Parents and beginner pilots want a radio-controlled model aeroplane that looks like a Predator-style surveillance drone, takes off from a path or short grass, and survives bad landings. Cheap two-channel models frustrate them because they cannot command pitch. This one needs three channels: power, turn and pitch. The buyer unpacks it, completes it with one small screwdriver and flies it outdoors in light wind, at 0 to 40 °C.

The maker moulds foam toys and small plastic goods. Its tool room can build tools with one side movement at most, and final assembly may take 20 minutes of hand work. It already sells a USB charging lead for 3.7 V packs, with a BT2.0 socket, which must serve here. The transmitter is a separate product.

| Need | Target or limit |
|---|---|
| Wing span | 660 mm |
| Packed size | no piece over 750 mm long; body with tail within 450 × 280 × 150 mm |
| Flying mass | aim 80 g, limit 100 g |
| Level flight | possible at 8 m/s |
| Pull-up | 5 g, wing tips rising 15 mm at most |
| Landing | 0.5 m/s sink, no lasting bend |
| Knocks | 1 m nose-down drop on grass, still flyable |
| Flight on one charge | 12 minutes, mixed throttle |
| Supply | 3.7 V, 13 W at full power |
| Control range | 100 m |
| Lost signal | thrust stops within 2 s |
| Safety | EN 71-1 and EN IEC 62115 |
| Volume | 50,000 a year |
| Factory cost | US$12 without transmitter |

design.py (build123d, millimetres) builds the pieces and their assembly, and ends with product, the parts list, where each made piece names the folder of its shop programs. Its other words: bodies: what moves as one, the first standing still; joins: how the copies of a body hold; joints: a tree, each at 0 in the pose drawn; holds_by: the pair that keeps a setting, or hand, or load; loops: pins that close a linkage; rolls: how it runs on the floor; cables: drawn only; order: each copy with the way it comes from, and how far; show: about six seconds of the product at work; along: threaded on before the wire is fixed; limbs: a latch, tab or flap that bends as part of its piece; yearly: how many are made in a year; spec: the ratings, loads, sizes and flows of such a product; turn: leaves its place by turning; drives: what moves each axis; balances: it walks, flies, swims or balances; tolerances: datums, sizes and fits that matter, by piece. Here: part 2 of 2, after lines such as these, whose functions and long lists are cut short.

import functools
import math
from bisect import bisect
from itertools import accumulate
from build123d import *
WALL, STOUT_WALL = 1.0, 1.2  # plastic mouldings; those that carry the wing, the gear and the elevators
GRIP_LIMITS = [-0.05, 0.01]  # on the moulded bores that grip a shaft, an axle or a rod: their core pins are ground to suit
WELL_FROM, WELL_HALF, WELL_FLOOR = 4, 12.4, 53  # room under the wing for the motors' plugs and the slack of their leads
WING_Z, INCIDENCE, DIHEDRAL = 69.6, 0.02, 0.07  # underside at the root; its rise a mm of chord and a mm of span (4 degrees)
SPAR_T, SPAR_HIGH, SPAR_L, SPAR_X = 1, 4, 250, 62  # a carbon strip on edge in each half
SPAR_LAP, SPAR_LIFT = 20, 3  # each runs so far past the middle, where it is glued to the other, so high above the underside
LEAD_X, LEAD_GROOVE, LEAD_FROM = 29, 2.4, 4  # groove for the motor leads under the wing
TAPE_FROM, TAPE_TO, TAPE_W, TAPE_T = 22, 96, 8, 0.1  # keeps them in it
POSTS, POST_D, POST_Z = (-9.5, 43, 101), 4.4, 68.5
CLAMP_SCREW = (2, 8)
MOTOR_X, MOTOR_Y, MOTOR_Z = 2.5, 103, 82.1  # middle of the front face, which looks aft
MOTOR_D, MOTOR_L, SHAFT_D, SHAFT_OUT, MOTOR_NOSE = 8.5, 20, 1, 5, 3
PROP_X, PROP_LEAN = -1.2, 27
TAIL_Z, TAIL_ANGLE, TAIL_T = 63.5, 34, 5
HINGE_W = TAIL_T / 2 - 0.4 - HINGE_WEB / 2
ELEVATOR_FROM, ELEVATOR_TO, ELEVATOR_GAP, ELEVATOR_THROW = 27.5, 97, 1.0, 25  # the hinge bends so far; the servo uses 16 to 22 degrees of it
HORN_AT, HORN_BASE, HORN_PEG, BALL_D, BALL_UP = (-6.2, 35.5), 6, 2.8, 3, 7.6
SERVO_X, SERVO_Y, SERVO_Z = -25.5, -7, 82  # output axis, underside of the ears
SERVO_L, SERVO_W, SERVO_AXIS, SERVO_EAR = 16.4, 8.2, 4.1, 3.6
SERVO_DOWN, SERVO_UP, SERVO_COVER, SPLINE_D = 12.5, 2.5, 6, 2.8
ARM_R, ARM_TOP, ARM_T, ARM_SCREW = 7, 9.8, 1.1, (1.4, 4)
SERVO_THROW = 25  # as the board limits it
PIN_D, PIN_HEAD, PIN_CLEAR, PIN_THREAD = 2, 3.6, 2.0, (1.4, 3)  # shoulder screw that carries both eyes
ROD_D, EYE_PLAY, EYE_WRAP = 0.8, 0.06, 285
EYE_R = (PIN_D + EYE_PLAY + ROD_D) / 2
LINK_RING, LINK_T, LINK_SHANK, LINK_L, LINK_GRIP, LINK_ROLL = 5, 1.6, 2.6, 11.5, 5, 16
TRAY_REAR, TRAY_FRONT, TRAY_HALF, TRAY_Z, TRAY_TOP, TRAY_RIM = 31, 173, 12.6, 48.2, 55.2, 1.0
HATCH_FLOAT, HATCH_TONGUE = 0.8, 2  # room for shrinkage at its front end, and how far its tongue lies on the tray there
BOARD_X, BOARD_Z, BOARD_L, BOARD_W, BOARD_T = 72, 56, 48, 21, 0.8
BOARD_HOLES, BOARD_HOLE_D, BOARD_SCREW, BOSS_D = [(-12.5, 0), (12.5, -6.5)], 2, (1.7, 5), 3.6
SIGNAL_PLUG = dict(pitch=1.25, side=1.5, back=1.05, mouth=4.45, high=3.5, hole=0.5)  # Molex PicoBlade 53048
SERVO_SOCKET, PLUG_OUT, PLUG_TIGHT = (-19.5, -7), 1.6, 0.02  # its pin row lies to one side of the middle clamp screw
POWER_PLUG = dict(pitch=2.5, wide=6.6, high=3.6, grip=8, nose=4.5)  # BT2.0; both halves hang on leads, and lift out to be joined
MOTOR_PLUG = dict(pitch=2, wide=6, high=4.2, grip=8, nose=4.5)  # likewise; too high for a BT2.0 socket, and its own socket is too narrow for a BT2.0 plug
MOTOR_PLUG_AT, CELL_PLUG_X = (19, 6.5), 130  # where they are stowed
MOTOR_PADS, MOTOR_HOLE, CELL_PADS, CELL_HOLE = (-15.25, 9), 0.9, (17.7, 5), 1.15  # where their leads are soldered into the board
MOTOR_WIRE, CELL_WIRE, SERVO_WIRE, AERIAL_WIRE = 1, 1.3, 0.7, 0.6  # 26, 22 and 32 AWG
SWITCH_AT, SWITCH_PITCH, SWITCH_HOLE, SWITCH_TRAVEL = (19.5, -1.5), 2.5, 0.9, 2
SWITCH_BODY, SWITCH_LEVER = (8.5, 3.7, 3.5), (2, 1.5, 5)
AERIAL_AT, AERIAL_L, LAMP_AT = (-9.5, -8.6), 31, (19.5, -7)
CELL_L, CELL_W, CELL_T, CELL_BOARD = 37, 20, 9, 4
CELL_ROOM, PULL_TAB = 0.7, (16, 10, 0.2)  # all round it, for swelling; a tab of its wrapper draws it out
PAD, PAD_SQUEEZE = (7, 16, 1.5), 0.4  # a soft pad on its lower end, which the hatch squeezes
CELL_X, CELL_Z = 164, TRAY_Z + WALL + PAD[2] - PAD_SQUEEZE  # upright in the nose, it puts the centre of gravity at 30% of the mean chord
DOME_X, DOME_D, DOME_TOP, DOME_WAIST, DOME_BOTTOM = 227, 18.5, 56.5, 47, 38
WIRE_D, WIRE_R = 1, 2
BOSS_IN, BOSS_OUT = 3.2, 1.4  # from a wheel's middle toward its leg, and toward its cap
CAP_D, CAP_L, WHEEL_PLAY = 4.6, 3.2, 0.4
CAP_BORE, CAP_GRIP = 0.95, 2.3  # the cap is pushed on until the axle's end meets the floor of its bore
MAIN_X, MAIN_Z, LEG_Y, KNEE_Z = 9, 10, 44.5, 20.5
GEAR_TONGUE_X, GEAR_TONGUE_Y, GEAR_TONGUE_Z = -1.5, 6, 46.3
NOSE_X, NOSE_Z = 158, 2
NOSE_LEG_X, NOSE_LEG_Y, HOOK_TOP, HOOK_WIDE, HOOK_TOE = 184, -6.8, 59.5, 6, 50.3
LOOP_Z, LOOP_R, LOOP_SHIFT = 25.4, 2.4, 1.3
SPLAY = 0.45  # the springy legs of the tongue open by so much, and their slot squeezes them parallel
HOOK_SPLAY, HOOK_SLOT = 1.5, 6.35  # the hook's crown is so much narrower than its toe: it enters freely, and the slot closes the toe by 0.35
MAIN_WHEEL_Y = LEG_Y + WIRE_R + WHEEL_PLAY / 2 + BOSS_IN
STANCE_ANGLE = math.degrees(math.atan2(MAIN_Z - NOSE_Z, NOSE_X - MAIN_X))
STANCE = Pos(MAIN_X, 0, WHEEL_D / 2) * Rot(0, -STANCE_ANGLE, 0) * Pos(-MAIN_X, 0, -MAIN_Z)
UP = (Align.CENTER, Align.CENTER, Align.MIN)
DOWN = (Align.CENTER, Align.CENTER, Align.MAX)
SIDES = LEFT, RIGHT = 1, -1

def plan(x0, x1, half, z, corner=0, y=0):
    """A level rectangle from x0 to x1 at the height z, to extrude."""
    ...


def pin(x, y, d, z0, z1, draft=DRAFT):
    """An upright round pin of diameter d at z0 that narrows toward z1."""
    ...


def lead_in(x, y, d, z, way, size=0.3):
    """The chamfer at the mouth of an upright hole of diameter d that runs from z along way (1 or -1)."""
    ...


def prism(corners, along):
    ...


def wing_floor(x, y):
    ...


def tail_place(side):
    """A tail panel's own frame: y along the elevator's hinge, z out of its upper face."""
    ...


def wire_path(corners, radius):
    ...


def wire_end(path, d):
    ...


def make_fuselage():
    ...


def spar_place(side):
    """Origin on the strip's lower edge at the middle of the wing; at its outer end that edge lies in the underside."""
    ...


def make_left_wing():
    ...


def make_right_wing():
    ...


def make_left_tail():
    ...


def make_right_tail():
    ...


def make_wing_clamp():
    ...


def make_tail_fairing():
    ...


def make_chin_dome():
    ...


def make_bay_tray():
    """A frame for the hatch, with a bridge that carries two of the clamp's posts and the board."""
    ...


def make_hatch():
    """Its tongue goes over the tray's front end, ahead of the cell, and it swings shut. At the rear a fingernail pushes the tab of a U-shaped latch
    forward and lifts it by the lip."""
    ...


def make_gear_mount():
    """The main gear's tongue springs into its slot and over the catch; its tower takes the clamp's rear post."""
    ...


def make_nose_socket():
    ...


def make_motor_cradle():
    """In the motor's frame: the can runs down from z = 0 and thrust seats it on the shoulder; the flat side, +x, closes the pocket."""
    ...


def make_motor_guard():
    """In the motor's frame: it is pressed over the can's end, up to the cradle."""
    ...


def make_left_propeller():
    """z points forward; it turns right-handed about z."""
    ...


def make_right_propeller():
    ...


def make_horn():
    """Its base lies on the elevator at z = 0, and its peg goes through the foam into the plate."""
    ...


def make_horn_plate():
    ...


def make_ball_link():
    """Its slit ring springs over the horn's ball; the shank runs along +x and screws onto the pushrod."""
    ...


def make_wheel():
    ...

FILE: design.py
@functools.cache
def make_wheel_cap():
    with BuildPart() as cap:
        Cylinder(CAP_D / 2, CAP_L, align=UP)
        fillet(cap.edges().sort_by(Axis.Z)[-1], 0.7)
        add([pin(0, 0, CAP_BORE, 0, CAP_GRIP, 0), lead_in(0, 0, CAP_BORE, 0, 1, 0.2), pin(0, 0, WIRE_D, CAP_L, CAP_L - 0.2, 30)], mode=Mode.SUBTRACT)
    return cap.part


# ---------------------------------------------------------------- bent wire

AXLE_END = BOSS_OUT + WHEEL_PLAY / 2 + CAP_GRIP  # from a wheel's middle
MAIN_GEAR_HALF = [(GEAR_TONGUE_X, GEAR_TONGUE_Y - SPLAY, GEAR_TONGUE_Z), (MAIN_X, GEAR_TONGUE_Y, GEAR_TONGUE_Z), (MAIN_X, LEG_Y, KNEE_Z),
                  (MAIN_X, LEG_Y, MAIN_Z), (MAIN_X, MAIN_WHEEL_Y + AXLE_END, MAIN_Z)]
MAIN_GEAR = [(x, -y, z) for x, y, z in MAIN_GEAR_HALF[::-1]] + MAIN_GEAR_HALF
LOOP_X = NOSE_LEG_X - LOOP_R
NOSE_RAKE = math.atan2(LOOP_X - NOSE_X, LOOP_Z - NOSE_Z) + math.asin(LOOP_R / math.hypot(LOOP_X - NOSE_X, LOOP_Z - NOSE_Z))
NOSE_GEAR_TOP = [(NOSE_LEG_X - HOOK_WIDE + 3.5, NOSE_LEG_Y, HOOK_TOE), (NOSE_LEG_X - HOOK_WIDE, NOSE_LEG_Y, HOOK_TOE),
                 (NOSE_LEG_X - HOOK_WIDE + HOOK_SPLAY, NOSE_LEG_Y, HOOK_TOP), (NOSE_LEG_X, NOSE_LEG_Y, HOOK_TOP), (NOSE_LEG_X, NOSE_LEG_Y, LOOP_Z)]
NOSE_GEAR_FOOT = [(LOOP_X + LOOP_R * math.cos(NOSE_RAKE), NOSE_LEG_Y + LOOP_SHIFT, LOOP_Z - LOOP_R * math.sin(NOSE_RAKE)),
                  (NOSE_X, NOSE_LEG_Y + LOOP_SHIFT, NOSE_Z), (NOSE_X, AXLE_END, NOSE_Z)]


@functools.cache
def make_main_gear():
    path = wire_path(MAIN_GEAR, WIRE_R)
    with BuildPart() as gear:
        sweep(wire_end(path, WIRE_D), path)
    return gear.part


@functools.cache
def make_nose_gear():
    """A hook that springs into its socket, a one-turn spring loop, a raked leg and the axle."""
    top, foot, wrap = wire_path(NOSE_GEAR_TOP, WIRE_R), wire_path(NOSE_GEAR_FOOT, WIRE_R), 2 * math.pi + NOSE_RAKE
    turns = [wrap * k / 24 for k in range(25)]
    coil = [Plane((LOOP_X + LOOP_R * math.cos(t), NOSE_LEG_Y + LOOP_SHIFT * t / wrap, LOOP_Z - LOOP_R * math.sin(t)), x_dir=(0, 1, 0), z_dir=(-math.sin(t), 0, -math.cos(t))) for t in turns]
    with BuildPart() as gear:
        for path in (top, foot):
            sweep(wire_end(path, WIRE_D), path)
        add(Solid.make_loft([Wire.make_circle(WIRE_D / 2, plane) for plane in coil]))
    return gear.part


def ball_centre(side):
    return (horn_place(side) * Pos(0, 0, BALL_UP)).position


def horn_place(side):
    return tail_place(side) * Pos(HORN_AT[0], side * HORN_AT[1], TAIL_T / 2)


def eye_centre(side):
    """The two eyes lie one on the other round the pivot screw of the servo arm."""
    return Vector(SERVO_X, SERVO_Y + ARM_R, SERVO_Z + ARM_TOP + PIN_CLEAR / 2 + side * (ROD_D / 2 + 0.05))


ROD_REACH = math.sqrt((ball_centre(LEFT) - eye_centre(LEFT)).length ** 2 - EYE_R ** 2)  # from the ball to where the eye starts
ROD_STRAIGHT = ROD_REACH - LINK_L + LINK_GRIP


def rod_place(side):
    """Origin in the ball, x along the rod; the eye curls inboard, to +y."""
    reach = eye_centre(side) - ball_centre(side)
    flat = Plane(ball_centre(side), x_dir=reach, z_dir=reach.cross(Vector(0, 0, -side).cross(reach)))
    return flat.location * Rot(0, 0, -math.degrees(math.atan2(EYE_R, ROD_REACH)))


def link_place(side):
    return rod_place(side) * Rot(90 * (1 + side) + side * LINK_ROLL, 0, 0)


@functools.cache
def make_pushrod():
    with BuildLine() as line:
        straight = Line((ROD_REACH - ROD_STRAIGHT, 0), (ROD_REACH, 0))
        JernArc(straight @ 1, straight % 1, EYE_R, EYE_WRAP)
    with BuildPart() as rod:
        sweep(wire_end(line.wire(), ROD_D), line.wire())
    return rod.part


# ---------------------------------------------------------------- control board

def pin_row(ways, kind):
    return [(k - (ways - 1) / 2) * kind["pitch"] for k in range(ways)]


def motor_pads(side):
    """Plus, then the switched return."""
    return [(MOTOR_PADS[0] - u, side * MOTOR_PADS[1]) for u in pin_row(2, POWER_PLUG)]


def cell_pads():
    """Plus, then minus."""
    return [(CELL_PADS[0], CELL_PADS[1] - u) for u in pin_row(2, POWER_PLUG)]


@functools.cache
def make_control_board():
    """Receiver, processor, gyro and motor switches on top; the servo's socket, lamp and power switch hang below."""
    with BuildPart() as board:
        with BuildSketch():
            RectangleRounded(BOARD_L, BOARD_W, 1)
            with Locations(*BOARD_HOLES):
                Circle(BOARD_HOLE_D / 2, mode=Mode.SUBTRACT)
            with Locations(*[(SERVO_SOCKET[0], SERVO_SOCKET[1] + u) for u in pin_row(3, SIGNAL_PLUG)]):
                Circle(SIGNAL_PLUG["hole"] / 2, mode=Mode.SUBTRACT)
            with Locations(*motor_pads(LEFT), *motor_pads(RIGHT)):
                Circle(MOTOR_HOLE / 2, mode=Mode.SUBTRACT)
            with Locations(*cell_pads()):
                Circle(CELL_HOLE / 2, mode=Mode.SUBTRACT)
            with Locations(*[(SWITCH_AT[0] + k * SWITCH_PITCH, SWITCH_AT[1]) for k in (-1, 0, 1)], AERIAL_AT):
                Circle(SWITCH_HOLE / 2, mode=Mode.SUBTRACT)
        extrude(amount=BOARD_T)
    return board.part


# ---------------------------------------------------------------- bought parts

def make_motor_can():
    with BuildPart() as can:
        Cylinder(MOTOR_D / 2, MOTOR_L, align=DOWN)
        fillet(can.edges().group_by(Axis.Z)[-1], 0.4)
        Cylinder(MOTOR_NOSE / 2, 0.5, align=UP)
        with Locations((0, 0, -MOTOR_L)):
            Cylinder(MOTOR_D / 2 - 0.5, 0.8, mode=Mode.SUBTRACT)  # the brush cap lies inside the rim
        with Locations((0, 0, 0.5)):
            Cylinder(SHAFT_D / 2 + 0.03, MOTOR_L - 1.5, align=DOWN, mode=Mode.SUBTRACT)
    return can.part


def make_motor_shaft():
    with BuildPart() as shaft:
        with Locations((0, 0, SHAFT_OUT)):
            Cylinder(SHAFT_D / 2, SHAFT_OUT + MOTOR_L - 3, align=DOWN)
        chamfer(shaft.edges().group_by(Axis.Z)[-1], 0.1)
    return shaft.part


def make_servo_case():
    """The output's axis is z, and the ears' underside z = 0."""
    rear, front = SERVO_AXIS - SERVO_L, SERVO_AXIS
    with BuildPart() as case:
        extrude(plan(rear, front, SERVO_W / 2, -SERVO_DOWN, 0.6), SERVO_DOWN + SERVO_UP)
        extrude(plan(rear - SERVO_EAR, front + SERVO_EAR, SERVO_W / 2, 0, 0.8), 1.2)
        for x, out in ((rear, -1), (front, 1)):  # gussets on the ears
            add([prism([(x + out * u, y - 0.4, z) for u, z in ((0, 1.2), (SERVO_EAR - 0.6, 1.2), (0, SERVO_UP))], (0, 0.8, 0)) for y in (-2.6, 2.6)])
        with BuildSketch(Plane.XY.offset(SERVO_UP)):  # gear covers
            Circle(SERVO_W / 2 - 0.1)
            with Locations((-4.6, 0)):
                SlotOverall(8, 5.6)
        extrude(amount=SERVO_COVER - SERVO_UP)
        with Locations((rear - SERVO_EAR / 2, 0, 0), (front + SERVO_EAR / 2, 0, 0)):
            Cylinder(0.8, 4, mode=Mode.SUBTRACT)
        with Locations((0, 0, SERVO_COVER)):
            Cylinder(SPLINE_D / 2 + 0.03, 5, align=DOWN, mode=Mode.SUBTRACT)
    return case.part


def make_servo_output():
    top = ARM_TOP - 0.8
    with BuildPart() as output:
        with Locations((0, 0, top)):
            Cylinder(SPLINE_D / 2, top - SERVO_COVER + 4.95, align=DOWN)
            Cylinder(0.4 * ARM_SCREW[0], ARM_SCREW[1], align=DOWN, mode=Mode.SUBTRACT)
    return output.part


def make_servo_arm():
    with BuildPart() as arm:
        with Locations((0, 0, ARM_TOP)):
            Cylinder(2.3, ARM_TOP - SERVO_COVER - 0.3, align=DOWN)
        with BuildSketch(Plane.XY.offset(ARM_TOP)):
            with Locations((0, ARM_R / 2)):
                SlotCenterToCenter(ARM_R, 3.6, rotation=90)
        extrude(amount=-ARM_T)
        with Locations((0, ARM_R, ARM_TOP)):
            Cylinder(1.7, PIN_THREAD[1] + 0.2, align=DOWN)
        with Locations((0, 0, ARM_TOP - 0.8)):
            Cylinder(SPLINE_D / 2, 5, align=DOWN, mode=Mode.SUBTRACT)  # splined
        with Locations((0, 0, ARM_TOP)):
            Cylinder(ARM_SCREW[0] / 2 + 0.05, 3, mode=Mode.SUBTRACT)
            with Locations((0, ARM_R)):
                Cylinder(0.4 * PIN_THREAD[0], PIN_THREAD[1] + 0.2, align=DOWN, mode=Mode.SUBTRACT)
    return arm.part


def make_pivot_screw():
    """Its shoulder seats on the arm at z = 0."""
    d, length = PIN_THREAD
    with BuildPart() as screw:
        with BuildSketch(Plane.XZ):
            Polygon((0, -length), (d / 2 - 0.2, -length), (d / 2, 0.3 - length), (d / 2, 0), (PIN_D / 2, 0), (PIN_D / 2, PIN_CLEAR), (PIN_HEAD / 2, PIN_CLEAR),
                    (PIN_HEAD / 2, PIN_CLEAR + 0.4), (PIN_D / 2, PIN_CLEAR + 0.8), (0, PIN_CLEAR + 0.8), align=None)
        revolve(axis=Axis.Z)
        with Locations((0, 0, PIN_CLEAR + 0.8)):
            Box(1.6, 0.3, 1.2, mode=Mode.SUBTRACT)
            Box(0.3, 1.6, 1.2, mode=Mode.SUBTRACT)
    return screw.part


def make_screw(d, length):
    """Pan-head screw for plastics, with a cross recess."""
    head, high = round(1.9 * d, 1), 0.83 * d
    with BuildPart() as screw:
        with BuildSketch(Plane.XZ):
            Polygon((0, -length), (0.1 * d, -length), (d / 2, 0.8 * d - length), (d / 2, 0), (head / 2, 0), (head / 2, 0.55 * high), (0.34 * head, high), (0, high), align=None)
        revolve(axis=Axis.Z)
        with Locations((0, 0, high)):
            Box(0.55 * head, 0.2 * d, high, mode=Mode.SUBTRACT)
            Box(0.2 * d, 0.55 * head, high, mode=Mode.SUBTRACT)
    return screw.part


def make_spar():
    with BuildPart() as spar:
        with Locations((0, SPAR_L / 2 - SPAR_LAP, 0)):
            Box(SPAR_T, SPAR_L, SPAR_HIGH, align=UP)
    return spar.part


def make_lead_tape():
    with BuildPart() as tape:
        Box(TAPE_W, TAPE_TO - TAPE_FROM, TAPE_T, align=DOWN)
    return tape.part


def make_cell():
    with BuildPart() as cell:
        extrude(plan(-CELL_T / 2, CELL_T / 2, CELL_W / 2, CELL_BOARD, 2), CELL_L - CELL_BOARD)
        Box(0.8 * CELL_T, CELL_W - 1.5, CELL_BOARD, align=UP)  # protection board under tape
        with Locations((-(CELL_T + PULL_TAB[0]) / 2, 0, 2 * CELL_BOARD)):
            Box(*PULL_TAB)
    return cell.part


def make_cell_pad():
    with BuildPart() as pad:
        Box(*PAD, align=DOWN)
    return pad.part


def lead_nose(grow, kind):
    """The part of a power plug that enters its socket; two bevelled corners key it."""
    half, low, top = kind["wide"] / 2 - 0.6 + grow, 0.6 - grow, kind["high"] - 0.6 + grow
    return prism([(0, y, z) for y, z in ((-half, low), (half, low), (half, top - 0.8), (half - 0.8, top), (0.8 - half, top), (-half, top - 0.8))], (-kind["nose"], 0, 0))


def lead_grip(out, kind):
    """One half's ribbed body: it lies on z = 0 and runs from the mating face along x, toward out."""
    grip, wide, high = (kind[size] for size in ("grip", "wide", "high"))
    with BuildPart() as body:
        with Locations((out * grip / 2, 0, 0)):
            Box(grip, wide, high, align=UP)
        with Locations(*[(out * (grip - 1.5 * k), side * wide / 2, 0) for k in (1, 2, 3) for side in SIDES]):
            Box(0.7, 0.6, high, align=UP, mode=Mode.SUBTRACT)
    return body.part


def make_lead_socket(kind=POWER_PLUG):
    with BuildPart() as socket:
        add(lead_grip(-1, kind))
        add(lead_nose(0, kind), mode=Mode.SUBTRACT)
    return socket.part


def make_lead_plug(kind=POWER_PLUG):
    with BuildPart() as plug:
        add([lead_grip(1, kind), lead_nose(PLUG_TIGHT, kind)])
    return plug.part


def plug_body(ways, kind, grow):
    """The part of a plug that enters its socket, with the rib that keys it."""
    half, y0, y1 = pin_row(ways, kind)[-1] + kind["side"] - 0.55 + grow, kind["mouth"] * 0.3, kind["mouth"]
    with BuildPart() as body:
        extrude(plan(-half, half, (y1 - y0) / 2, 0.55 - grow, y=(y0 + y1) / 2), kind["high"] - 1.1 + 2 * grow)
        extrude(plan(-0.5 - grow, 0.5 + grow, (y1 - y0) / 2, 1, y=(y0 + y1) / 2), kind["high"] - 1)
    return body.part


def make_socket(ways, kind):
    """It stands on z = 0 with its mouth toward +y."""
    half = pin_row(ways, kind)[-1] + kind["side"]
    with BuildPart() as socket:
        extrude(plan(-half, half, (kind["mouth"] + kind["back"]) / 2, 0, y=(kind["mouth"] - kind["back"]) / 2), kind["high"])
        add(plug_body(ways, kind, 0), mode=Mode.SUBTRACT)
        with Locations(*[(x, 0, 0) for x in pin_row(ways, kind)]):
            Cylinder(kind["hole"] / 2 - 0.07, 2.2, align=DOWN)
    return socket.part


def make_plug(ways, kind):
    half = pin_row(ways, kind)[-1] + kind["side"]
    with BuildPart() as plug:
        add(plug_body(ways, kind, PLUG_TIGHT))
        extrude(plan(-half, half, PLUG_OUT / 2, 0.3, y=kind["mouth"] + PLUG_OUT / 2), kind["high"] - 0.3)
    return plug.part


def make_switch_body():
    length, width, high = SWITCH_BODY
    with BuildPart() as body:
        Box(length, width, high, align=UP)
        with Locations((0, 0, high)):
            Box(SWITCH_LEVER[0] + SWITCH_TRAVEL, SWITCH_LEVER[1] + 0.1, 2, mode=Mode.SUBTRACT)
        with Locations(*[(k * SWITCH_PITCH, 0, 0) for k in (-1, 0, 1)]):
            Box(0.6, 0.4, 2.5, align=DOWN)
    return body.part


def make_switch_lever():
    with BuildPart() as lever:  # drawn at "on"
        with Locations((-SWITCH_TRAVEL / 2, 0, SWITCH_BODY[2] - 0.95)):
            Box(*SWITCH_LEVER[:2], SWITCH_LEVER[2] + 0.95, align=UP)
    return lever.part


# ---------------------------------------------------------------- places

SERVO = Pos(SERVO_X, SERVO_Y, SERVO_Z)
BOARD = Pos(BOARD_X, 0, BOARD_Z)
FLIPPED = Rot(180, 0, 0)
SWITCH = BOARD * Pos(*SWITCH_AT, 0) * FLIPPED
SERVO_PLUG = BOARD * Pos(*SERVO_SOCKET, 0) * Rot(0, 0, 90) * Rot(0, 180, 0)
CELL_PLUG = Pos(CELL_PLUG_X, 0, TRAY_Z + WALL + POWER_PLUG["high"]) * Rot(0, 180, 0)  # key down: plus lies on the same contact in all three power pairs
WHEELS = [Pos(MAIN_X, side * MAIN_WHEEL_Y, MAIN_Z) * Rot(-side * 90, 0, 0) for side in SIDES] + [Pos(NOSE_X, 0, NOSE_Z) * Rot(-90, 0, 0)]


def motor_place(side):
    return Pos(MOTOR_X, side * MOTOR_Y, MOTOR_Z) * Rot(0, -90, 0) * Rot(0, 0, 180)


def propeller_place(side):
    return Pos(PROP_X, side * MOTOR_Y, MOTOR_Z) * Rot(side * PROP_LEAN, 0, 0) * Rot(0, 90, 0)


def tape_place(side):
    y = (TAPE_FROM + TAPE_TO) / 2
    return Plane((LEAD_X, side * y, wing_floor(LEAD_X, y) - 0.02), x_dir=(1, 0, INCIDENCE), z_dir=(-INCIDENCE, -side * DIHEDRAL, 1)).location


def motor_plug_place(side):
    """The left motor has a plug on its lead and the right one a socket, so that they cannot be swapped."""
    return Pos(MOTOR_PLUG_AT[0], side * MOTOR_PLUG_AT[1], WELL_FLOOR) * Rot(0, 0, 90 * (1 - side))


if __name__ == "__main__":
    can, shaft, cradle, guard = make_motor_can(), make_motor_shaft(), make_motor_cradle(), make_motor_guard()
    lead_socket, lead_plug = make_lead_socket(), make_lead_plug()
    motor_socket, motor_plug = make_lead_socket(MOTOR_PLUG), make_lead_plug(MOTOR_PLUG)
    clamp_screw, board_screw = make_screw(*CLAMP_SCREW), make_screw(*BOARD_SCREW)
    assembly = Compound(children=[
        STANCE * make_fuselage(),  # Fuselage-1
        STANCE * make_left_wing(),  # Left wing-1
        STANCE * make_right_wing(),  # Right wing-1
        *[STANCE * spar_place(side) * make_spar() for side in SIDES],  # Spar
        *[STANCE * tape_place(side) * make_lead_tape() for side in SIDES],  # Lead tape
        STANCE * make_wing_clamp(),  # Wing clamp-1
        *[STANCE * Pos(x, 0, POST_Z - WALL) * FLIPPED * clamp_screw for x in POSTS],  # Clamp screw
        *[STANCE * motor_place(side) * cradle for side in SIDES],  # Motor cradle
        *[STANCE * motor_place(side) * guard for side in SIDES],  # Motor guard
        STANCE * motor_place(LEFT) * can,  # Motor can-1
        STANCE * motor_place(LEFT) * shaft,  # Motor shaft-1
        STANCE * motor_place(RIGHT) * can,  # Motor can CCW-1
        STANCE * motor_place(RIGHT) * shaft,  # Motor shaft CCW-1
        STANCE * propeller_place(LEFT) * make_left_propeller(),  # Left propeller-1
        STANCE * propeller_place(RIGHT) * make_right_propeller(),  # Right propeller-1
        STANCE * tail_place(LEFT) * make_left_tail(),  # Left tail-1
        STANCE * tail_place(RIGHT) * make_right_tail(),  # Right tail-1
        STANCE * make_tail_fairing(),  # Tail fairing-1
        *[STANCE * horn_place(side) * make_horn() for side in SIDES],  # Horn
        *[STANCE * horn_place(side) * Pos(0, 0, -TAIL_T) * make_horn_plate() for side in SIDES],  # Horn plate
        *[STANCE * link_place(side) * make_ball_link() for side in SIDES],  # Ball link
        *[STANCE * rod_place(side) * make_pushrod() for side in SIDES],  # Pushrod
        STANCE * SERVO * make_servo_case(),  # Servo case-1
        STANCE * SERVO * make_servo_output(),  # Servo output-1
        STANCE * SERVO * make_servo_arm(),  # Servo arm-1
        STANCE * SERVO * Pos(0, 0, ARM_TOP) * make_screw(*ARM_SCREW),  # Arm screw-1
        STANCE * SERVO * Pos(0, ARM_R, ARM_TOP) * make_pivot_screw(),  # Pivot screw-1
        STANCE * Pos(DOME_X, 0, DOME_TOP) * make_chin_dome(),  # Chin dome-1
        STANCE * make_bay_tray(),  # Bay tray-1
        STANCE * make_hatch(),  # Hatch-1
        STANCE * BOARD * make_control_board(),  # Control board-1
        *[STANCE * BOARD * Pos(x, y, 0) * FLIPPED * board_screw for x, y in BOARD_HOLES],  # Board screw
        STANCE * SWITCH * make_switch_body(),  # Switch body-1
        STANCE * SWITCH * make_switch_lever(),  # Switch lever-1
        *[STANCE * motor_plug_place(side) * motor_socket for side in SIDES],  # Motor socket
        *[STANCE * motor_plug_place(side) * motor_plug for side in SIDES],  # Motor plug
        STANCE * SERVO_PLUG * make_socket(3, SIGNAL_PLUG),  # Servo socket-1
        STANCE * SERVO_PLUG * make_plug(3, SIGNAL_PLUG),  # Servo plug-1
        STANCE * CELL_PLUG * lead_socket,  # Cell socket-1
        STANCE * CELL_PLUG * lead_plug,  # Cell plug-1
        STANCE * Pos(CELL_X, 0, CELL_Z) * make_cell_pad(),  # Cell pad-1
        STANCE * Pos(CELL_X, 0, CELL_Z) * make_cell(),  # Cell-1
        STANCE * make_gear_mount(),  # Gear mount-1
        STANCE * make_nose_socket(),  # Nose socket-1
        STANCE * make_main_gear(),  # Main gear-1
        STANCE * make_nose_gear(),  # Nose gear-1
        *[STANCE * place * make_wheel() for place in WHEELS],  # Wheel
        *[STANCE * place * Pos(0, 0, BOSS_OUT + WHEEL_PLAY / 2) * make_wheel_cap() for place in WHEELS],  # Wheel cap
    ])


# ---------------------------------------------------------------- product

def at(*point):
    return list((STANCE * Pos(*point)).position)


def way(*direction):
    return list(Vector(*direction).normalized().rotate(Axis.Y, -STANCE_ANGLE))


def axis_of(place, *direction):
    return way((place * Pos(*direction)).position - place.position)


def lead(d, colour, *corners):
    """A wire that runs straight from corner to corner, with bends of three diameters' radius."""
    points = [Vector(corner) for corner in corners]
    legs = [(b - a).normalized() for a, b in zip(points, points[1:])]
    stations = [(points[0], legs[0])]
    for corner, before, after in zip(points[1:], legs, legs[1:]):
        tangent = 3 * d * math.tan(math.radians(before.get_angle(after) / 2))
        stations += [(corner - before * tangent, before), (corner + after * tangent, after)]
    return {"d": d, "finish": f"{colour} plastic", "through": [["frame", at(*point), way(*heading)] for point, heading in [*stations, (points[-1], legs[-1])]]}


def motor_terminal(side, k, end):
    """On the aft (-1) or the front (1) end of a stowed motor plug; k = 0 is plus."""
    return Vector(MOTOR_PLUG_AT[0] + end * MOTOR_PLUG["grip"], side * (MOTOR_PLUG_AT[1] + pin_row(2, MOTOR_PLUG)[k]), WELL_FLOOR + MOTOR_PLUG["high"] / 2)


def motor_lead(side, k, colour):
    """From the brush cap along the groove under the wing; the last 70 mm lie folded in the well, so that it is plugged in with the wing lifted."""
    end, apart = motor_terminal(side, k, 1), (k - 0.5) * 1.1 * MOTOR_WIRE
    x, y, lane = LEAD_X + apart, side * (MOTOR_Y + 2 * apart), side * (2 + apart)
    turn, fold, low, high = end.X + 3.3, WELL_FROM + 2, WELL_FLOOR + 7.5, WELL_FLOOR + 15 - 1.2 * k
    return lead(MOTOR_WIRE, colour, (MOTOR_X + MOTOR_L - 0.4, y, MOTOR_Z), (x, y, MOTOR_Z - 1),
                *[(x, side * span, wing_floor(x, span) + 1.4) for span in (MOTOR_Y - 16, LEAD_FROM + 6)],
                (x, lane, high), (fold, lane, high), (fold, lane, low), (turn, lane, low), (turn, end.Y, end.Z), end)


def motor_pigtail(side, k, colour):
    """From the top of the board into the well; 60 mm long, it lifts clear of the wing's seat."""
    (x, y), end, top = motor_pads(side)[k], motor_terminal(side, k, -1), BOARD_Z + BOARD_T
    z, fold = top + 5.7 - 1.2 * k, WELL_FROM + 2 + 1.2 * k
    return lead(MOTOR_WIRE, colour, (BOARD_X + x, y, top), (BOARD_X + x, y, z), (fold, y, z), (fold, end.Y, end.Z), end)


def servo_lead(k, colour):
    """From the foot of the servo through the slit under the clamp's tongue. Its fold in the well lets it be plugged in before the tray is glued."""
    end = (SERVO_PLUG * Pos(pin_row(3, SIGNAL_PLUG)[k], SIGNAL_PLUG["mouth"] + PLUG_OUT, SIGNAL_PLUG["high"] / 2)).position
    apart, foot = (1 - k) * 1.07 * SERVO_WIRE, SERVO_Z - SERVO_DOWN
    y, lane, (high, middle, low) = SERVO_Y - 1.2 + apart, -5.5 + apart, (WELL_FLOOR + up for up in (14, 9.5, 5))
    return lead(SERVO_WIRE, colour, (SERVO_X + SERVO_AXIS, y, foot + 1.2), (SERVO_X + SERVO_AXIS + 2, y, foot + 1.2), (POSTS[0], y, high), (WELL_FROM + 2, y, high),
                (LEAD_X - 4, lane, high), (LEAD_X - 4, lane, middle), (WELL_FROM + 6, lane, middle), (WELL_FROM + 6, lane, low), (LEAD_X - 5, lane, low),
                (TRAY_REAR + 2, lane, middle + 1), (end.X - 6, end.Y + 0.5, end.Z), end)


def cell_loop(k, out):
    """The U-turn of a lead into the front (1) or the aft (-1) end of the stowed cell plug; k = 0 is plus."""
    y = pin_row(2, POWER_PLUG)[k]
    x, z, wider = CELL_PLUG_X + out * POWER_PLUG["grip"], TRAY_Z + WALL + POWER_PLUG["high"] / 2, -0.56 * out * y
    turn = x + out * (5 + wider)
    return [(turn, out * (8.8 + wider), TRAY_TOP + 0.5), (turn, y, z), (x, y, z)]


def cell_pigtail(k, colour):
    """From the underside of the board, past the front clamp screw; 65 mm long, it lifts out of the hatch."""
    (x, y), loop, z = cell_pads()[k], cell_loop(k, 1), BOARD_Z - 4.3
    return lead(CELL_WIRE, colour, (BOARD_X + x, y, BOARD_Z), (BOARD_X + x, y, z), (POSTS[2], loop[0][1], z), *loop)


def cell_lead(k, colour):
    loop, rear, z = cell_loop(k, -1), CELL_X - 0.4 * CELL_T, CELL_Z + CELL_BOARD / 2
    return lead(CELL_WIRE, colour, (rear, loop[0][1] + 2, z), (rear - 10, loop[0][1], z), *loop)


def aerial():
    x, y, z = BOARD_X + AERIAL_AT[0], AERIAL_AT[1], BOARD_Z + BOARD_T
    return lead(AERIAL_WIRE, "grey", (x, y, z), (x, y, z + 8.5), (x - AERIAL_L + 8, y, z + 8.5))


def made(name, material, finish, **more):
    return {name: {"folder": name.lower().replace(" ", "_"), "material": material, "finish": finish, **more}}


def foam(name):
    return made(name, "foam", FOAM_GREY)  # expanded polypropylene (EPP), moulded to EPP_DENSITY


def bought(name, sold_as, material, finish, grams, **more):
    return {name: {"bought": sold_as, "material": material, "finish": finish, "grams": grams, **more}}


def put(copies, heading=None, travel=30):
    step = {"put": [copies] if isinstance(copies, str) else copies}
    return {**step, "from": way(*heading), "travel": travel} if heading else step


def plug_group(name, kind, n, heading):
    """Plug and socket are joined in the hands, on their leads, and then stowed."""
    return {"group": name, "steps": [put(f"{kind} socket-{n}"), put(f"{kind} plug-{n}", heading, 6)]}


def motor(n):
    """Can and shaft of the left (1) or the right (2) motor."""
    return [f"Motor {part}{' CCW' * (n - 1)}-1" for part in ("can", "shaft")]


def tail_group(side, name, n):
    out = (0, -side * math.sin(math.radians(TAIL_ANGLE)), math.cos(math.radians(TAIL_ANGLE)))
    return {"group": f"{name} tail", "steps": [put(f"{name.title()} tail-1"), put(f"Horn-{n}", out, 12), put(f"Horn plate-{n}", [-v for v in out], 8)]}


def rod_group(side, name, n):
    along = (rod_place(side) * Pos(1, 0, 0)).position - ball_centre(side)
    return {"group": f"{name} rod", "steps": [put(f"Ball link-{n}"), put(f"Pushrod-{n}", tuple(along), 10)]}


def wing_group(name, n):
    return [{"group": f"{name} motor", "steps": [put(f"Motor cradle-{n}"), put(motor(n), AFT), put(f"Motor guard-{n}", AFT, 15), put(f"{name.title()} propeller-1", AFT, 10)]},
            {"group": f"{name} wing", "steps": [put(f"{name.title()} wing-1"), put(f"@{name} motor", BELOW, 45), put(f"Lead tape-{n}", BELOW, 5)]}]


def elevator(side, name, n):
    ends = sorted((side * ELEVATOR_FROM, side * ELEVATOR_TO))
    return {"name": f"{name} elevator", "of": f"{name.title()} tail-1", "box": [[-30, ends[0], -TAIL_T], [0, ends[1], TAIL_T]],
            "at": at((tail_place(side) * Pos(0, side * HORN_AT[1], HINGE_W)).position), "axis": axis_of(tail_place(side), 0, 1, 0),
            "range": [-ELEVATOR_THROW, ELEVATOR_THROW], "with": [f"Horn-{n}", f"Horn plate-{n}"]}


FORE, AFT, ABOVE, BELOW, TO_LEFT, TO_RIGHT = (1, 0, 0), (-1, 0, 0), (0, 0, 1), (0, 0, -1), (0, 1, 0), (0, -1, 0)
PAIRS = ((LEFT, "left", 1), (RIGHT, "right", 2))
WHEEL_NAMES = ("left wheel", "right wheel", "nose wheel")
FOAM_GREY, PALE, BLACK = "#9aa3a3 plastic", "#bdbbbc plastic", "black plastic"
MOTOR = "coreless motor 8.5 x 20, shaft 1, 3.7 V, 46000 rpm"

MOTOR_CW, MOTOR_CCW = f"{MOTOR}, clockwise, red and blue leads", f"{MOTOR}, counter-clockwise, white and black leads"  # seen from behind
LEAD_SOCKET, LEAD_PLUG = (f"cable {half} BT2.0, 2 ways, 1 mm round pins, keyed, 9 A, 15 A peak" for half in ("socket", "plug"))
MOTOR_HALVES = [f"cable {half}, 2 ways, 2 mm pitch, keyed, does not mate with BT2.0, 3 A" for half in ("socket", "plug")]
MICRO_SERVO = "hobby servo sub-micro 2 g, 3.7 V, plastic gears 250:1, 0.02 N m"
SLIDE_SWITCH = "slide switch SS-12D00 G5 with detent, 0.3 A"

product = {
    "name": "RC foam Predator-style glider, 660 mm, three channels",
    "yearly": 50000,
    "pieces": {
        **foam("Fuselage"), **foam("Left wing"), **foam("Right wing"),
        **foam("Left tail"), **foam("Right tail"),
        **made("Wing clamp", "ABS", PALE), **made("Tail fairing", "ABS", PALE), **made("Chin dome", "ABS", PALE),
        **made("Bay tray", "ABS", PALE), **made("Hatch", "PP", PALE), **made("Gear mount", "ABS", PALE), **made("Nose socket", "ABS", PALE),
        **made("Motor cradle", "PA6-GF30", BLACK), **made("Motor guard", "PA6-GF30", BLACK),  # the can reaches 80 C at full throttle
        **made("Left propeller", "PP", BLACK), **made("Right propeller", "PP", BLACK),
        **made("Horn", "ABS", BLACK), **made("Horn plate", "ABS", BLACK), **made("Ball link", "PA6", BLACK, flexible=True),  # its slit ring springs over the ball
        **made("Wheel", "PP", BLACK), **made("Wheel cap", "PP", BLACK),
        **made("Pushrod", "stainless steel 304", "stainless steel"),
        **made("Main gear", "stainless spring steel 301", "stainless steel", flexible=True),
        **made("Nose gear", "stainless spring steel 301", "stainless steel", flexible=True),
        **made("Control board", "FR4", "green"),
        **bought("Motor can", MOTOR_CW, "steel, nickel plated", "nickel", 5.0), **bought("Motor shaft", MOTOR_CW, "stainless steel", "steel", 0.18),
        **bought("Motor can CCW", MOTOR_CCW, "steel, nickel plated", "nickel", 5.0), **bought("Motor shaft CCW", MOTOR_CCW, "stainless steel", "steel", 0.18),
        **bought("Servo case", MICRO_SERVO, "pa6", BLACK, 2.0), **bought("Servo output", MICRO_SERVO, "pom", "white plastic", 0.1),
        **bought("Servo arm", MICRO_SERVO, "pom", BLACK, 0.1),
        **bought("Pivot screw", "cross-head shoulder screw, shoulder 2 x 2, thread-forming 1.4 x 3", "zinc steel", "blackened steel", 0.13,
                 threads=[{"male": True, "d": PIN_THREAD[0], "pitch": -0.45, "from": [0, 0, 0], "to": [0, 0, -PIN_THREAD[1]]}]),
        **bought("Spar", "pultruded carbon fibre strip 1 x 4 x 250", "carbon fibre", BLACK, 1.55), **bought("Lead tape", "clear adhesive tape 8 x 74", "PET", "clear", 0.08),
        **bought("Cell", "lithium polymer pouch cell 902035, 3.7 V, 500 mAh, 25 C, with 8 A protection board, thermistor and pull tab", "cell in aluminium foil", "aluminium", 13.5),
        **bought("Cell pad", "self-adhesive foam pad 7 x 16 x 1.5", "foam", "black rubber", 0.02),
        **bought("Switch body", SLIDE_SWITCH, "zinc steel", "zinc steel", 0.24), **bought("Switch lever", SLIDE_SWITCH, "pom", BLACK, 0.04),
        **bought("Motor socket", MOTOR_HALVES[0], "pa6", "white plastic", 0.25), **bought("Motor plug", MOTOR_HALVES[1], "pa6", "white plastic", 0.2),
        **bought("Servo socket", "board socket, 3 ways, 1.25 mm pitch, side entry, keyed, 2 A", "pa6", "white plastic", 0.08),
        **bought("Servo plug", "crimp plug, 3 ways, 1.25 mm pitch, keyed, 2 A", "pa6", "white plastic", 0.05),
        **bought("Cell socket", LEAD_SOCKET, "pa6", "white plastic", 0.25), **bought("Cell plug", LEAD_PLUG, "pa6", "white plastic", 0.2),
        **{name: {"bought": "TAPPING {}x{}".format(*size)} for name, size in (("Clamp screw", CLAMP_SCREW), ("Board screw", BOARD_SCREW), ("Arm screw", ARM_SCREW))},
    },
    "tolerances": {name: {"features": [{"at": bore, "size": GRIP_LIMITS}]} for name, bore in (
        ("Left propeller", [0, 0, 0]), ("Right propeller", [0, 0, 0]), ("Wheel cap", [0, 0, CAP_GRIP / 2]), ("Ball link", [LINK_L - LINK_GRIP / 2, 0, 0]))},
    "bodies": {
        "frame": ["Fuselage-1"],
        **{f"{name} propeller": [motor(n)[1], f"{name.title()} propeller-1"] for side, name, n in PAIRS},
        "servo arm": ["Servo output-1", "Servo arm-1", "Arm screw-1", "Pivot screw-1"],
        **{f"{name} rod": [f"Pushrod-{n}", f"Ball link-{n}"] for side, name, n in PAIRS},
        **{name: [f"Wheel-{n}"] for n, name in enumerate(WHEEL_NAMES, 1)},
        "switch": ["Switch lever-1"],
    },
    "joins": [  # the glue is a contact cement for polypropylene foam
        *[[copy, "Fuselage-1", "glue"] for copy in ("Gear mount-1", "Nose socket-1", "Chin dome-1", "Bay tray-1", "Servo case-1", "Left tail-1", "Right tail-1")],
        ["Left wing-1", "Right wing-1", "glue"], ["Spar-1", "Spar-2", "glue"], ["Hatch-1", "Bay tray-1", "snap"], ["Cell pad-1", "Cell-1", "glue"],
        *[join for side, name, n in PAIRS for join in (
            *[[copy, f"{name.title()} wing-1", "glue"] for copy in ("Spar-1", "Spar-2", f"Motor cradle-{n}", f"Lead tape-{n}")],
            [motor(n)[0], f"Motor cradle-{n}", "press"], [f"Motor guard-{n}", motor(n)[0], "press"], [f"{name.title()} propeller-1", motor(n)[1], "press"],
            ["Tail fairing-1", f"{name.title()} tail-1", "glue"], [f"Horn-{n}", f"{name.title()} tail-1", "glue"], [f"Horn plate-{n}", f"Horn-{n}", "glue"])],
        *[[copy, "Control board-1", "solder"] for copy in ("Servo socket-1", "Switch body-1")],
        ["Main gear-1", "Gear mount-1", "clamp"], ["Nose gear-1", "Nose socket-1", "clamp"],  # their own spring holds them in their slots
        # each link is screwed on: the wire's rolled thread forms its own in the plastic, and so locks it
        *[[f"Pushrod-{n}", f"Ball link-{n}", "press"] for side, name, n in PAIRS],
        *[[f"Wheel cap-{n}", gear, "press"] for n, gear in enumerate(("Main gear-1", "Main gear-1", "Nose gear-1"), 1)],
        # plugs hold by their contacts' springs and a friction ramp, and come out by hand
        *[[f"{kind} plug-{n}", f"{kind} socket-{n}", "press"] for kind, n in (("Motor", 1), ("Motor", 2), ("Servo", 1), ("Cell", 1))],
    ],
    "joints": [
        *[{"name": f"{name} propeller", "type": "hinge", "on": "frame", "moves": f"{name} propeller", "at": at(MOTOR_X, side * MOTOR_Y, MOTOR_Z), "axis": way(side, 0, 0)}
          for side, name, n in PAIRS],
        {"name": "elevator servo", "type": "hinge", "on": "frame", "moves": "servo arm", "at": at(SERVO_X, SERVO_Y, SERVO_Z + SERVO_COVER - 1), "axis": way(*ABOVE),
         "range": [-SERVO_THROW, SERVO_THROW]},
        # each eye turns on the pivot screw and rocks within its play
        *[{"name": f"{name} eye", "type": "ball", "on": "servo arm", "moves": f"{name} rod", "at": at(eye_centre(side)), "axis": way(*ABOVE)} for side, name, n in PAIRS],
        *[{"name": name, "type": "hinge", "on": "frame", "moves": name, "at": at(place.position), "axis": way(*TO_LEFT)} for name, place in zip(WHEEL_NAMES, WHEELS)],
        {"name": "power switch", "type": "slide", "on": "frame", "moves": "switch", "at": at((SWITCH * Pos(0, 0, SWITCH_BODY[2])).position), "axis": way(*FORE),
         "range": [0, SWITCH_TRAVEL], "holds_by": ["Switch lever-1", "Switch body-1"]},
    ],
    "limbs": [elevator(*pair) for pair in PAIRS],
    "loops": [{"between": [f"{name} rod", f"{name} elevator"], "type": "ball", "at": at(ball_centre(side)), "axis": axis_of(link_place(side), 0, 0, 1)} for side, name, n in PAIRS],
    "drives": [
        *[{"joint": f"{name} propeller", "by": motor(n), "rated": 0.0011, "peak": 0.004, "speed": 190000} for side, name, n in PAIRS],
        {"joint": "elevator servo", "by": ["Servo case-1", "Servo output-1"], "rated": 0.007, "peak": 0.02, "speed": 600},
    ],
    "balances": True,  # it flies
    "rolls": {"along": [1, 0, 0], "wheels": [[name, f"Wheel-{n}"] for n, name in enumerate(WHEEL_NAMES, 1)]},
    # Rails: VBAT, 3.7 V from the cell (500 mAh, 25 C; its protection cuts off at 8 A and resets itself) through the cell plug and the red and black
    #   leads to J1. The slide switch SW1 turns on Q1, which gives VSW to both motors and the servo; off, it cuts all three. VSW carries 3.5 A at
    #   full throttle, 4.5 A at launch on a full cell and 7 A with one propeller blocked; the 8 A fuse F1 opens only on a short circuit. SW1 also
    #   turns on Q4 for U1, whose +3V0, 30 mA, feeds processor, radio and gyro.
    # Left motor, clockwise: 1.6 A running, 2.1 A at launch and 5.2 A at its peak; switched by Q2 with the 3 A flywheel diode D1 and the shunt R10;
    #   J2, red and blue leads, 3 A plug. Right motor, counter-clockwise: the same by Q3, D2, R11, J3, white and black leads.
    # The processor U2 reads both shunts, and stops a motor that draws over 3 A for 0.1 s until the throttle has been closed. It ramps the motors up,
    #   and stops them a second after the signal is lost; if it hangs, its watchdog resets it and the gates fall. The motors have no brakes or encoders.
    # Servo: 0.3 A and its pulse from U2, J4, brown, red and orange leads; its potentiometer is inside. Gyro U4 and radio U3 are on the
    #   board, the radio with a 31 mm wire aerial.
    "cables": [
        *[wire(side, k, colour) for side, pair in ((LEFT, ("red", "blue")), (RIGHT, ("white", "black"))) for k, colour in enumerate(pair) for wire in (motor_lead, motor_pigtail)],
        *[wire(k, colour) for k, colour in enumerate(("red", "black")) for wire in (cell_lead, cell_pigtail)],
        servo_lead(0, "brown"), servo_lead(1, "red"), servo_lead(2, "orange"), aerial(),
    ],
    "order": [
        put("Fuselage-1"), put(["Gear mount-1", "Nose socket-1", "Chin dome-1"], BELOW),
        put(["Servo case-1", "Servo output-1"], ABOVE), put("Servo arm-1", ABOVE, 10), put("Arm screw-1", ABOVE, 10),
        {"group": "board", "steps": [put("Control board-1"), put("Servo socket-1", BELOW, 8), put(["Switch body-1", "Switch lever-1"], BELOW, 8), put("Servo plug-1", AFT, 6)]},
        {"group": "tray", "steps": [put("Bay tray-1"), put("@board", BELOW, 20), put(["Board screw-1", "Board screw-2"], BELOW, 20)]},
        put("@tray", BELOW),
        *[tail_group(*pair) for pair in PAIRS], put("@left tail", ABOVE), put("@right tail", ABOVE), put("Tail fairing-1", ABOVE, 45),
        *[rod_group(*pair) for pair in PAIRS], put("@right rod", ABOVE, 15), put("@left rod", ABOVE, 15), put("Pivot screw-1", ABOVE, 10),
        *wing_group("left", 1), *wing_group("right", 2),
        {"group": "wing", "steps": [put("@left wing"), put("@right wing", TO_RIGHT, 20), put("Spar-1", BELOW, 30), put("Spar-2", BELOW, 30)]},
        plug_group("left plugs", "Motor", 1, FORE), put("@left plugs", ABOVE, 40), plug_group("right plugs", "Motor", 2, AFT), put("@right plugs", ABOVE, 40),
        put("@wing", ABOVE, 60), put("Wing clamp-1", ABOVE), put(["Clamp screw-1", "Clamp screw-2", "Clamp screw-3"], BELOW, 35),
        {"group": "cell", "steps": [put("Cell-1"), put("Cell pad-1", BELOW, 5)]},
        put("@cell", BELOW, 45), plug_group("cell plugs", "Cell", 1, AFT), put("@cell plugs", BELOW, 15),
        {"put": ["Hatch-1"], "turn": {"at": at(TRAY_FRONT - HATCH_FLOAT, 0, TRAY_Z + WALL), "axis": way(*TO_RIGHT), "angle": 5},
         "path": [[(HATCH_TONGUE + 0.2) * v for v in way(*AFT)], [15 * v for v in way(*BELOW)]]},
        {"group": "main gear", "steps": [put("Main gear-1"), put("Wheel-1", TO_LEFT, 15), put("Wheel cap-1", TO_LEFT, 6), put("Wheel-2", TO_RIGHT, 15), put("Wheel cap-2", TO_RIGHT, 6)]},
        put("@main gear", FORE, 15),
        {"group": "nose gear", "steps": [put("Nose gear-1"), put("Wheel-3", TO_LEFT, 15), put("Wheel cap-3", TO_LEFT, 6)]},
        put("@nose gear", BELOW, 20),
    ],
    "show": [
        {"move": {"elevator servo": SERVO_THROW}, "seconds": 0.6},
        {"move": {"elevator servo": -SERVO_THROW}, "seconds": 0.9},
        {"move": {"elevator servo": 0, "left propeller": 720, "right propeller": 720}, "seconds": 1},
        {"move": {"left propeller": 2880, "right propeller": 2880, "roll": 150}, "seconds": 1.3, "steady": True},
        {"move": {"left propeller": 5400, "right propeller": 5400, "roll": 330, "elevator servo": -SERVO_THROW}, "seconds": 1.2, "steady": True},
        {"move": {"left propeller": 6480, "right propeller": 7560, "roll": 480, "elevator servo": 0}, "seconds": 1, "steady": True},
    ],
    "spec": {
        "grams": 80,
        "size": [403, 660, None], "volts": 3.7, "watts": 13, "run_hours": 0.2,
        "loads": [  # lift in a pull-up of 5 g, full thrust, and a landing at 0.5 m/s
            *[{"on": f"{name.title()} wing-1", "newtons": 2, "way": way(*ABOVE), "at": at(SPAR_X, side * 150, wing_floor(SPAR_X, 150))} for side, name, n in PAIRS],
            *[{"on": f"{name.title()} propeller-1", "newtons": 0.3, "way": way(*FORE)} for side, name, n in PAIRS],
            *[{"on": f"Wheel-{n}", "newtons": 1.5, "way": [0, 0, 1]} for n in (1, 2, 3)]],
    },
}
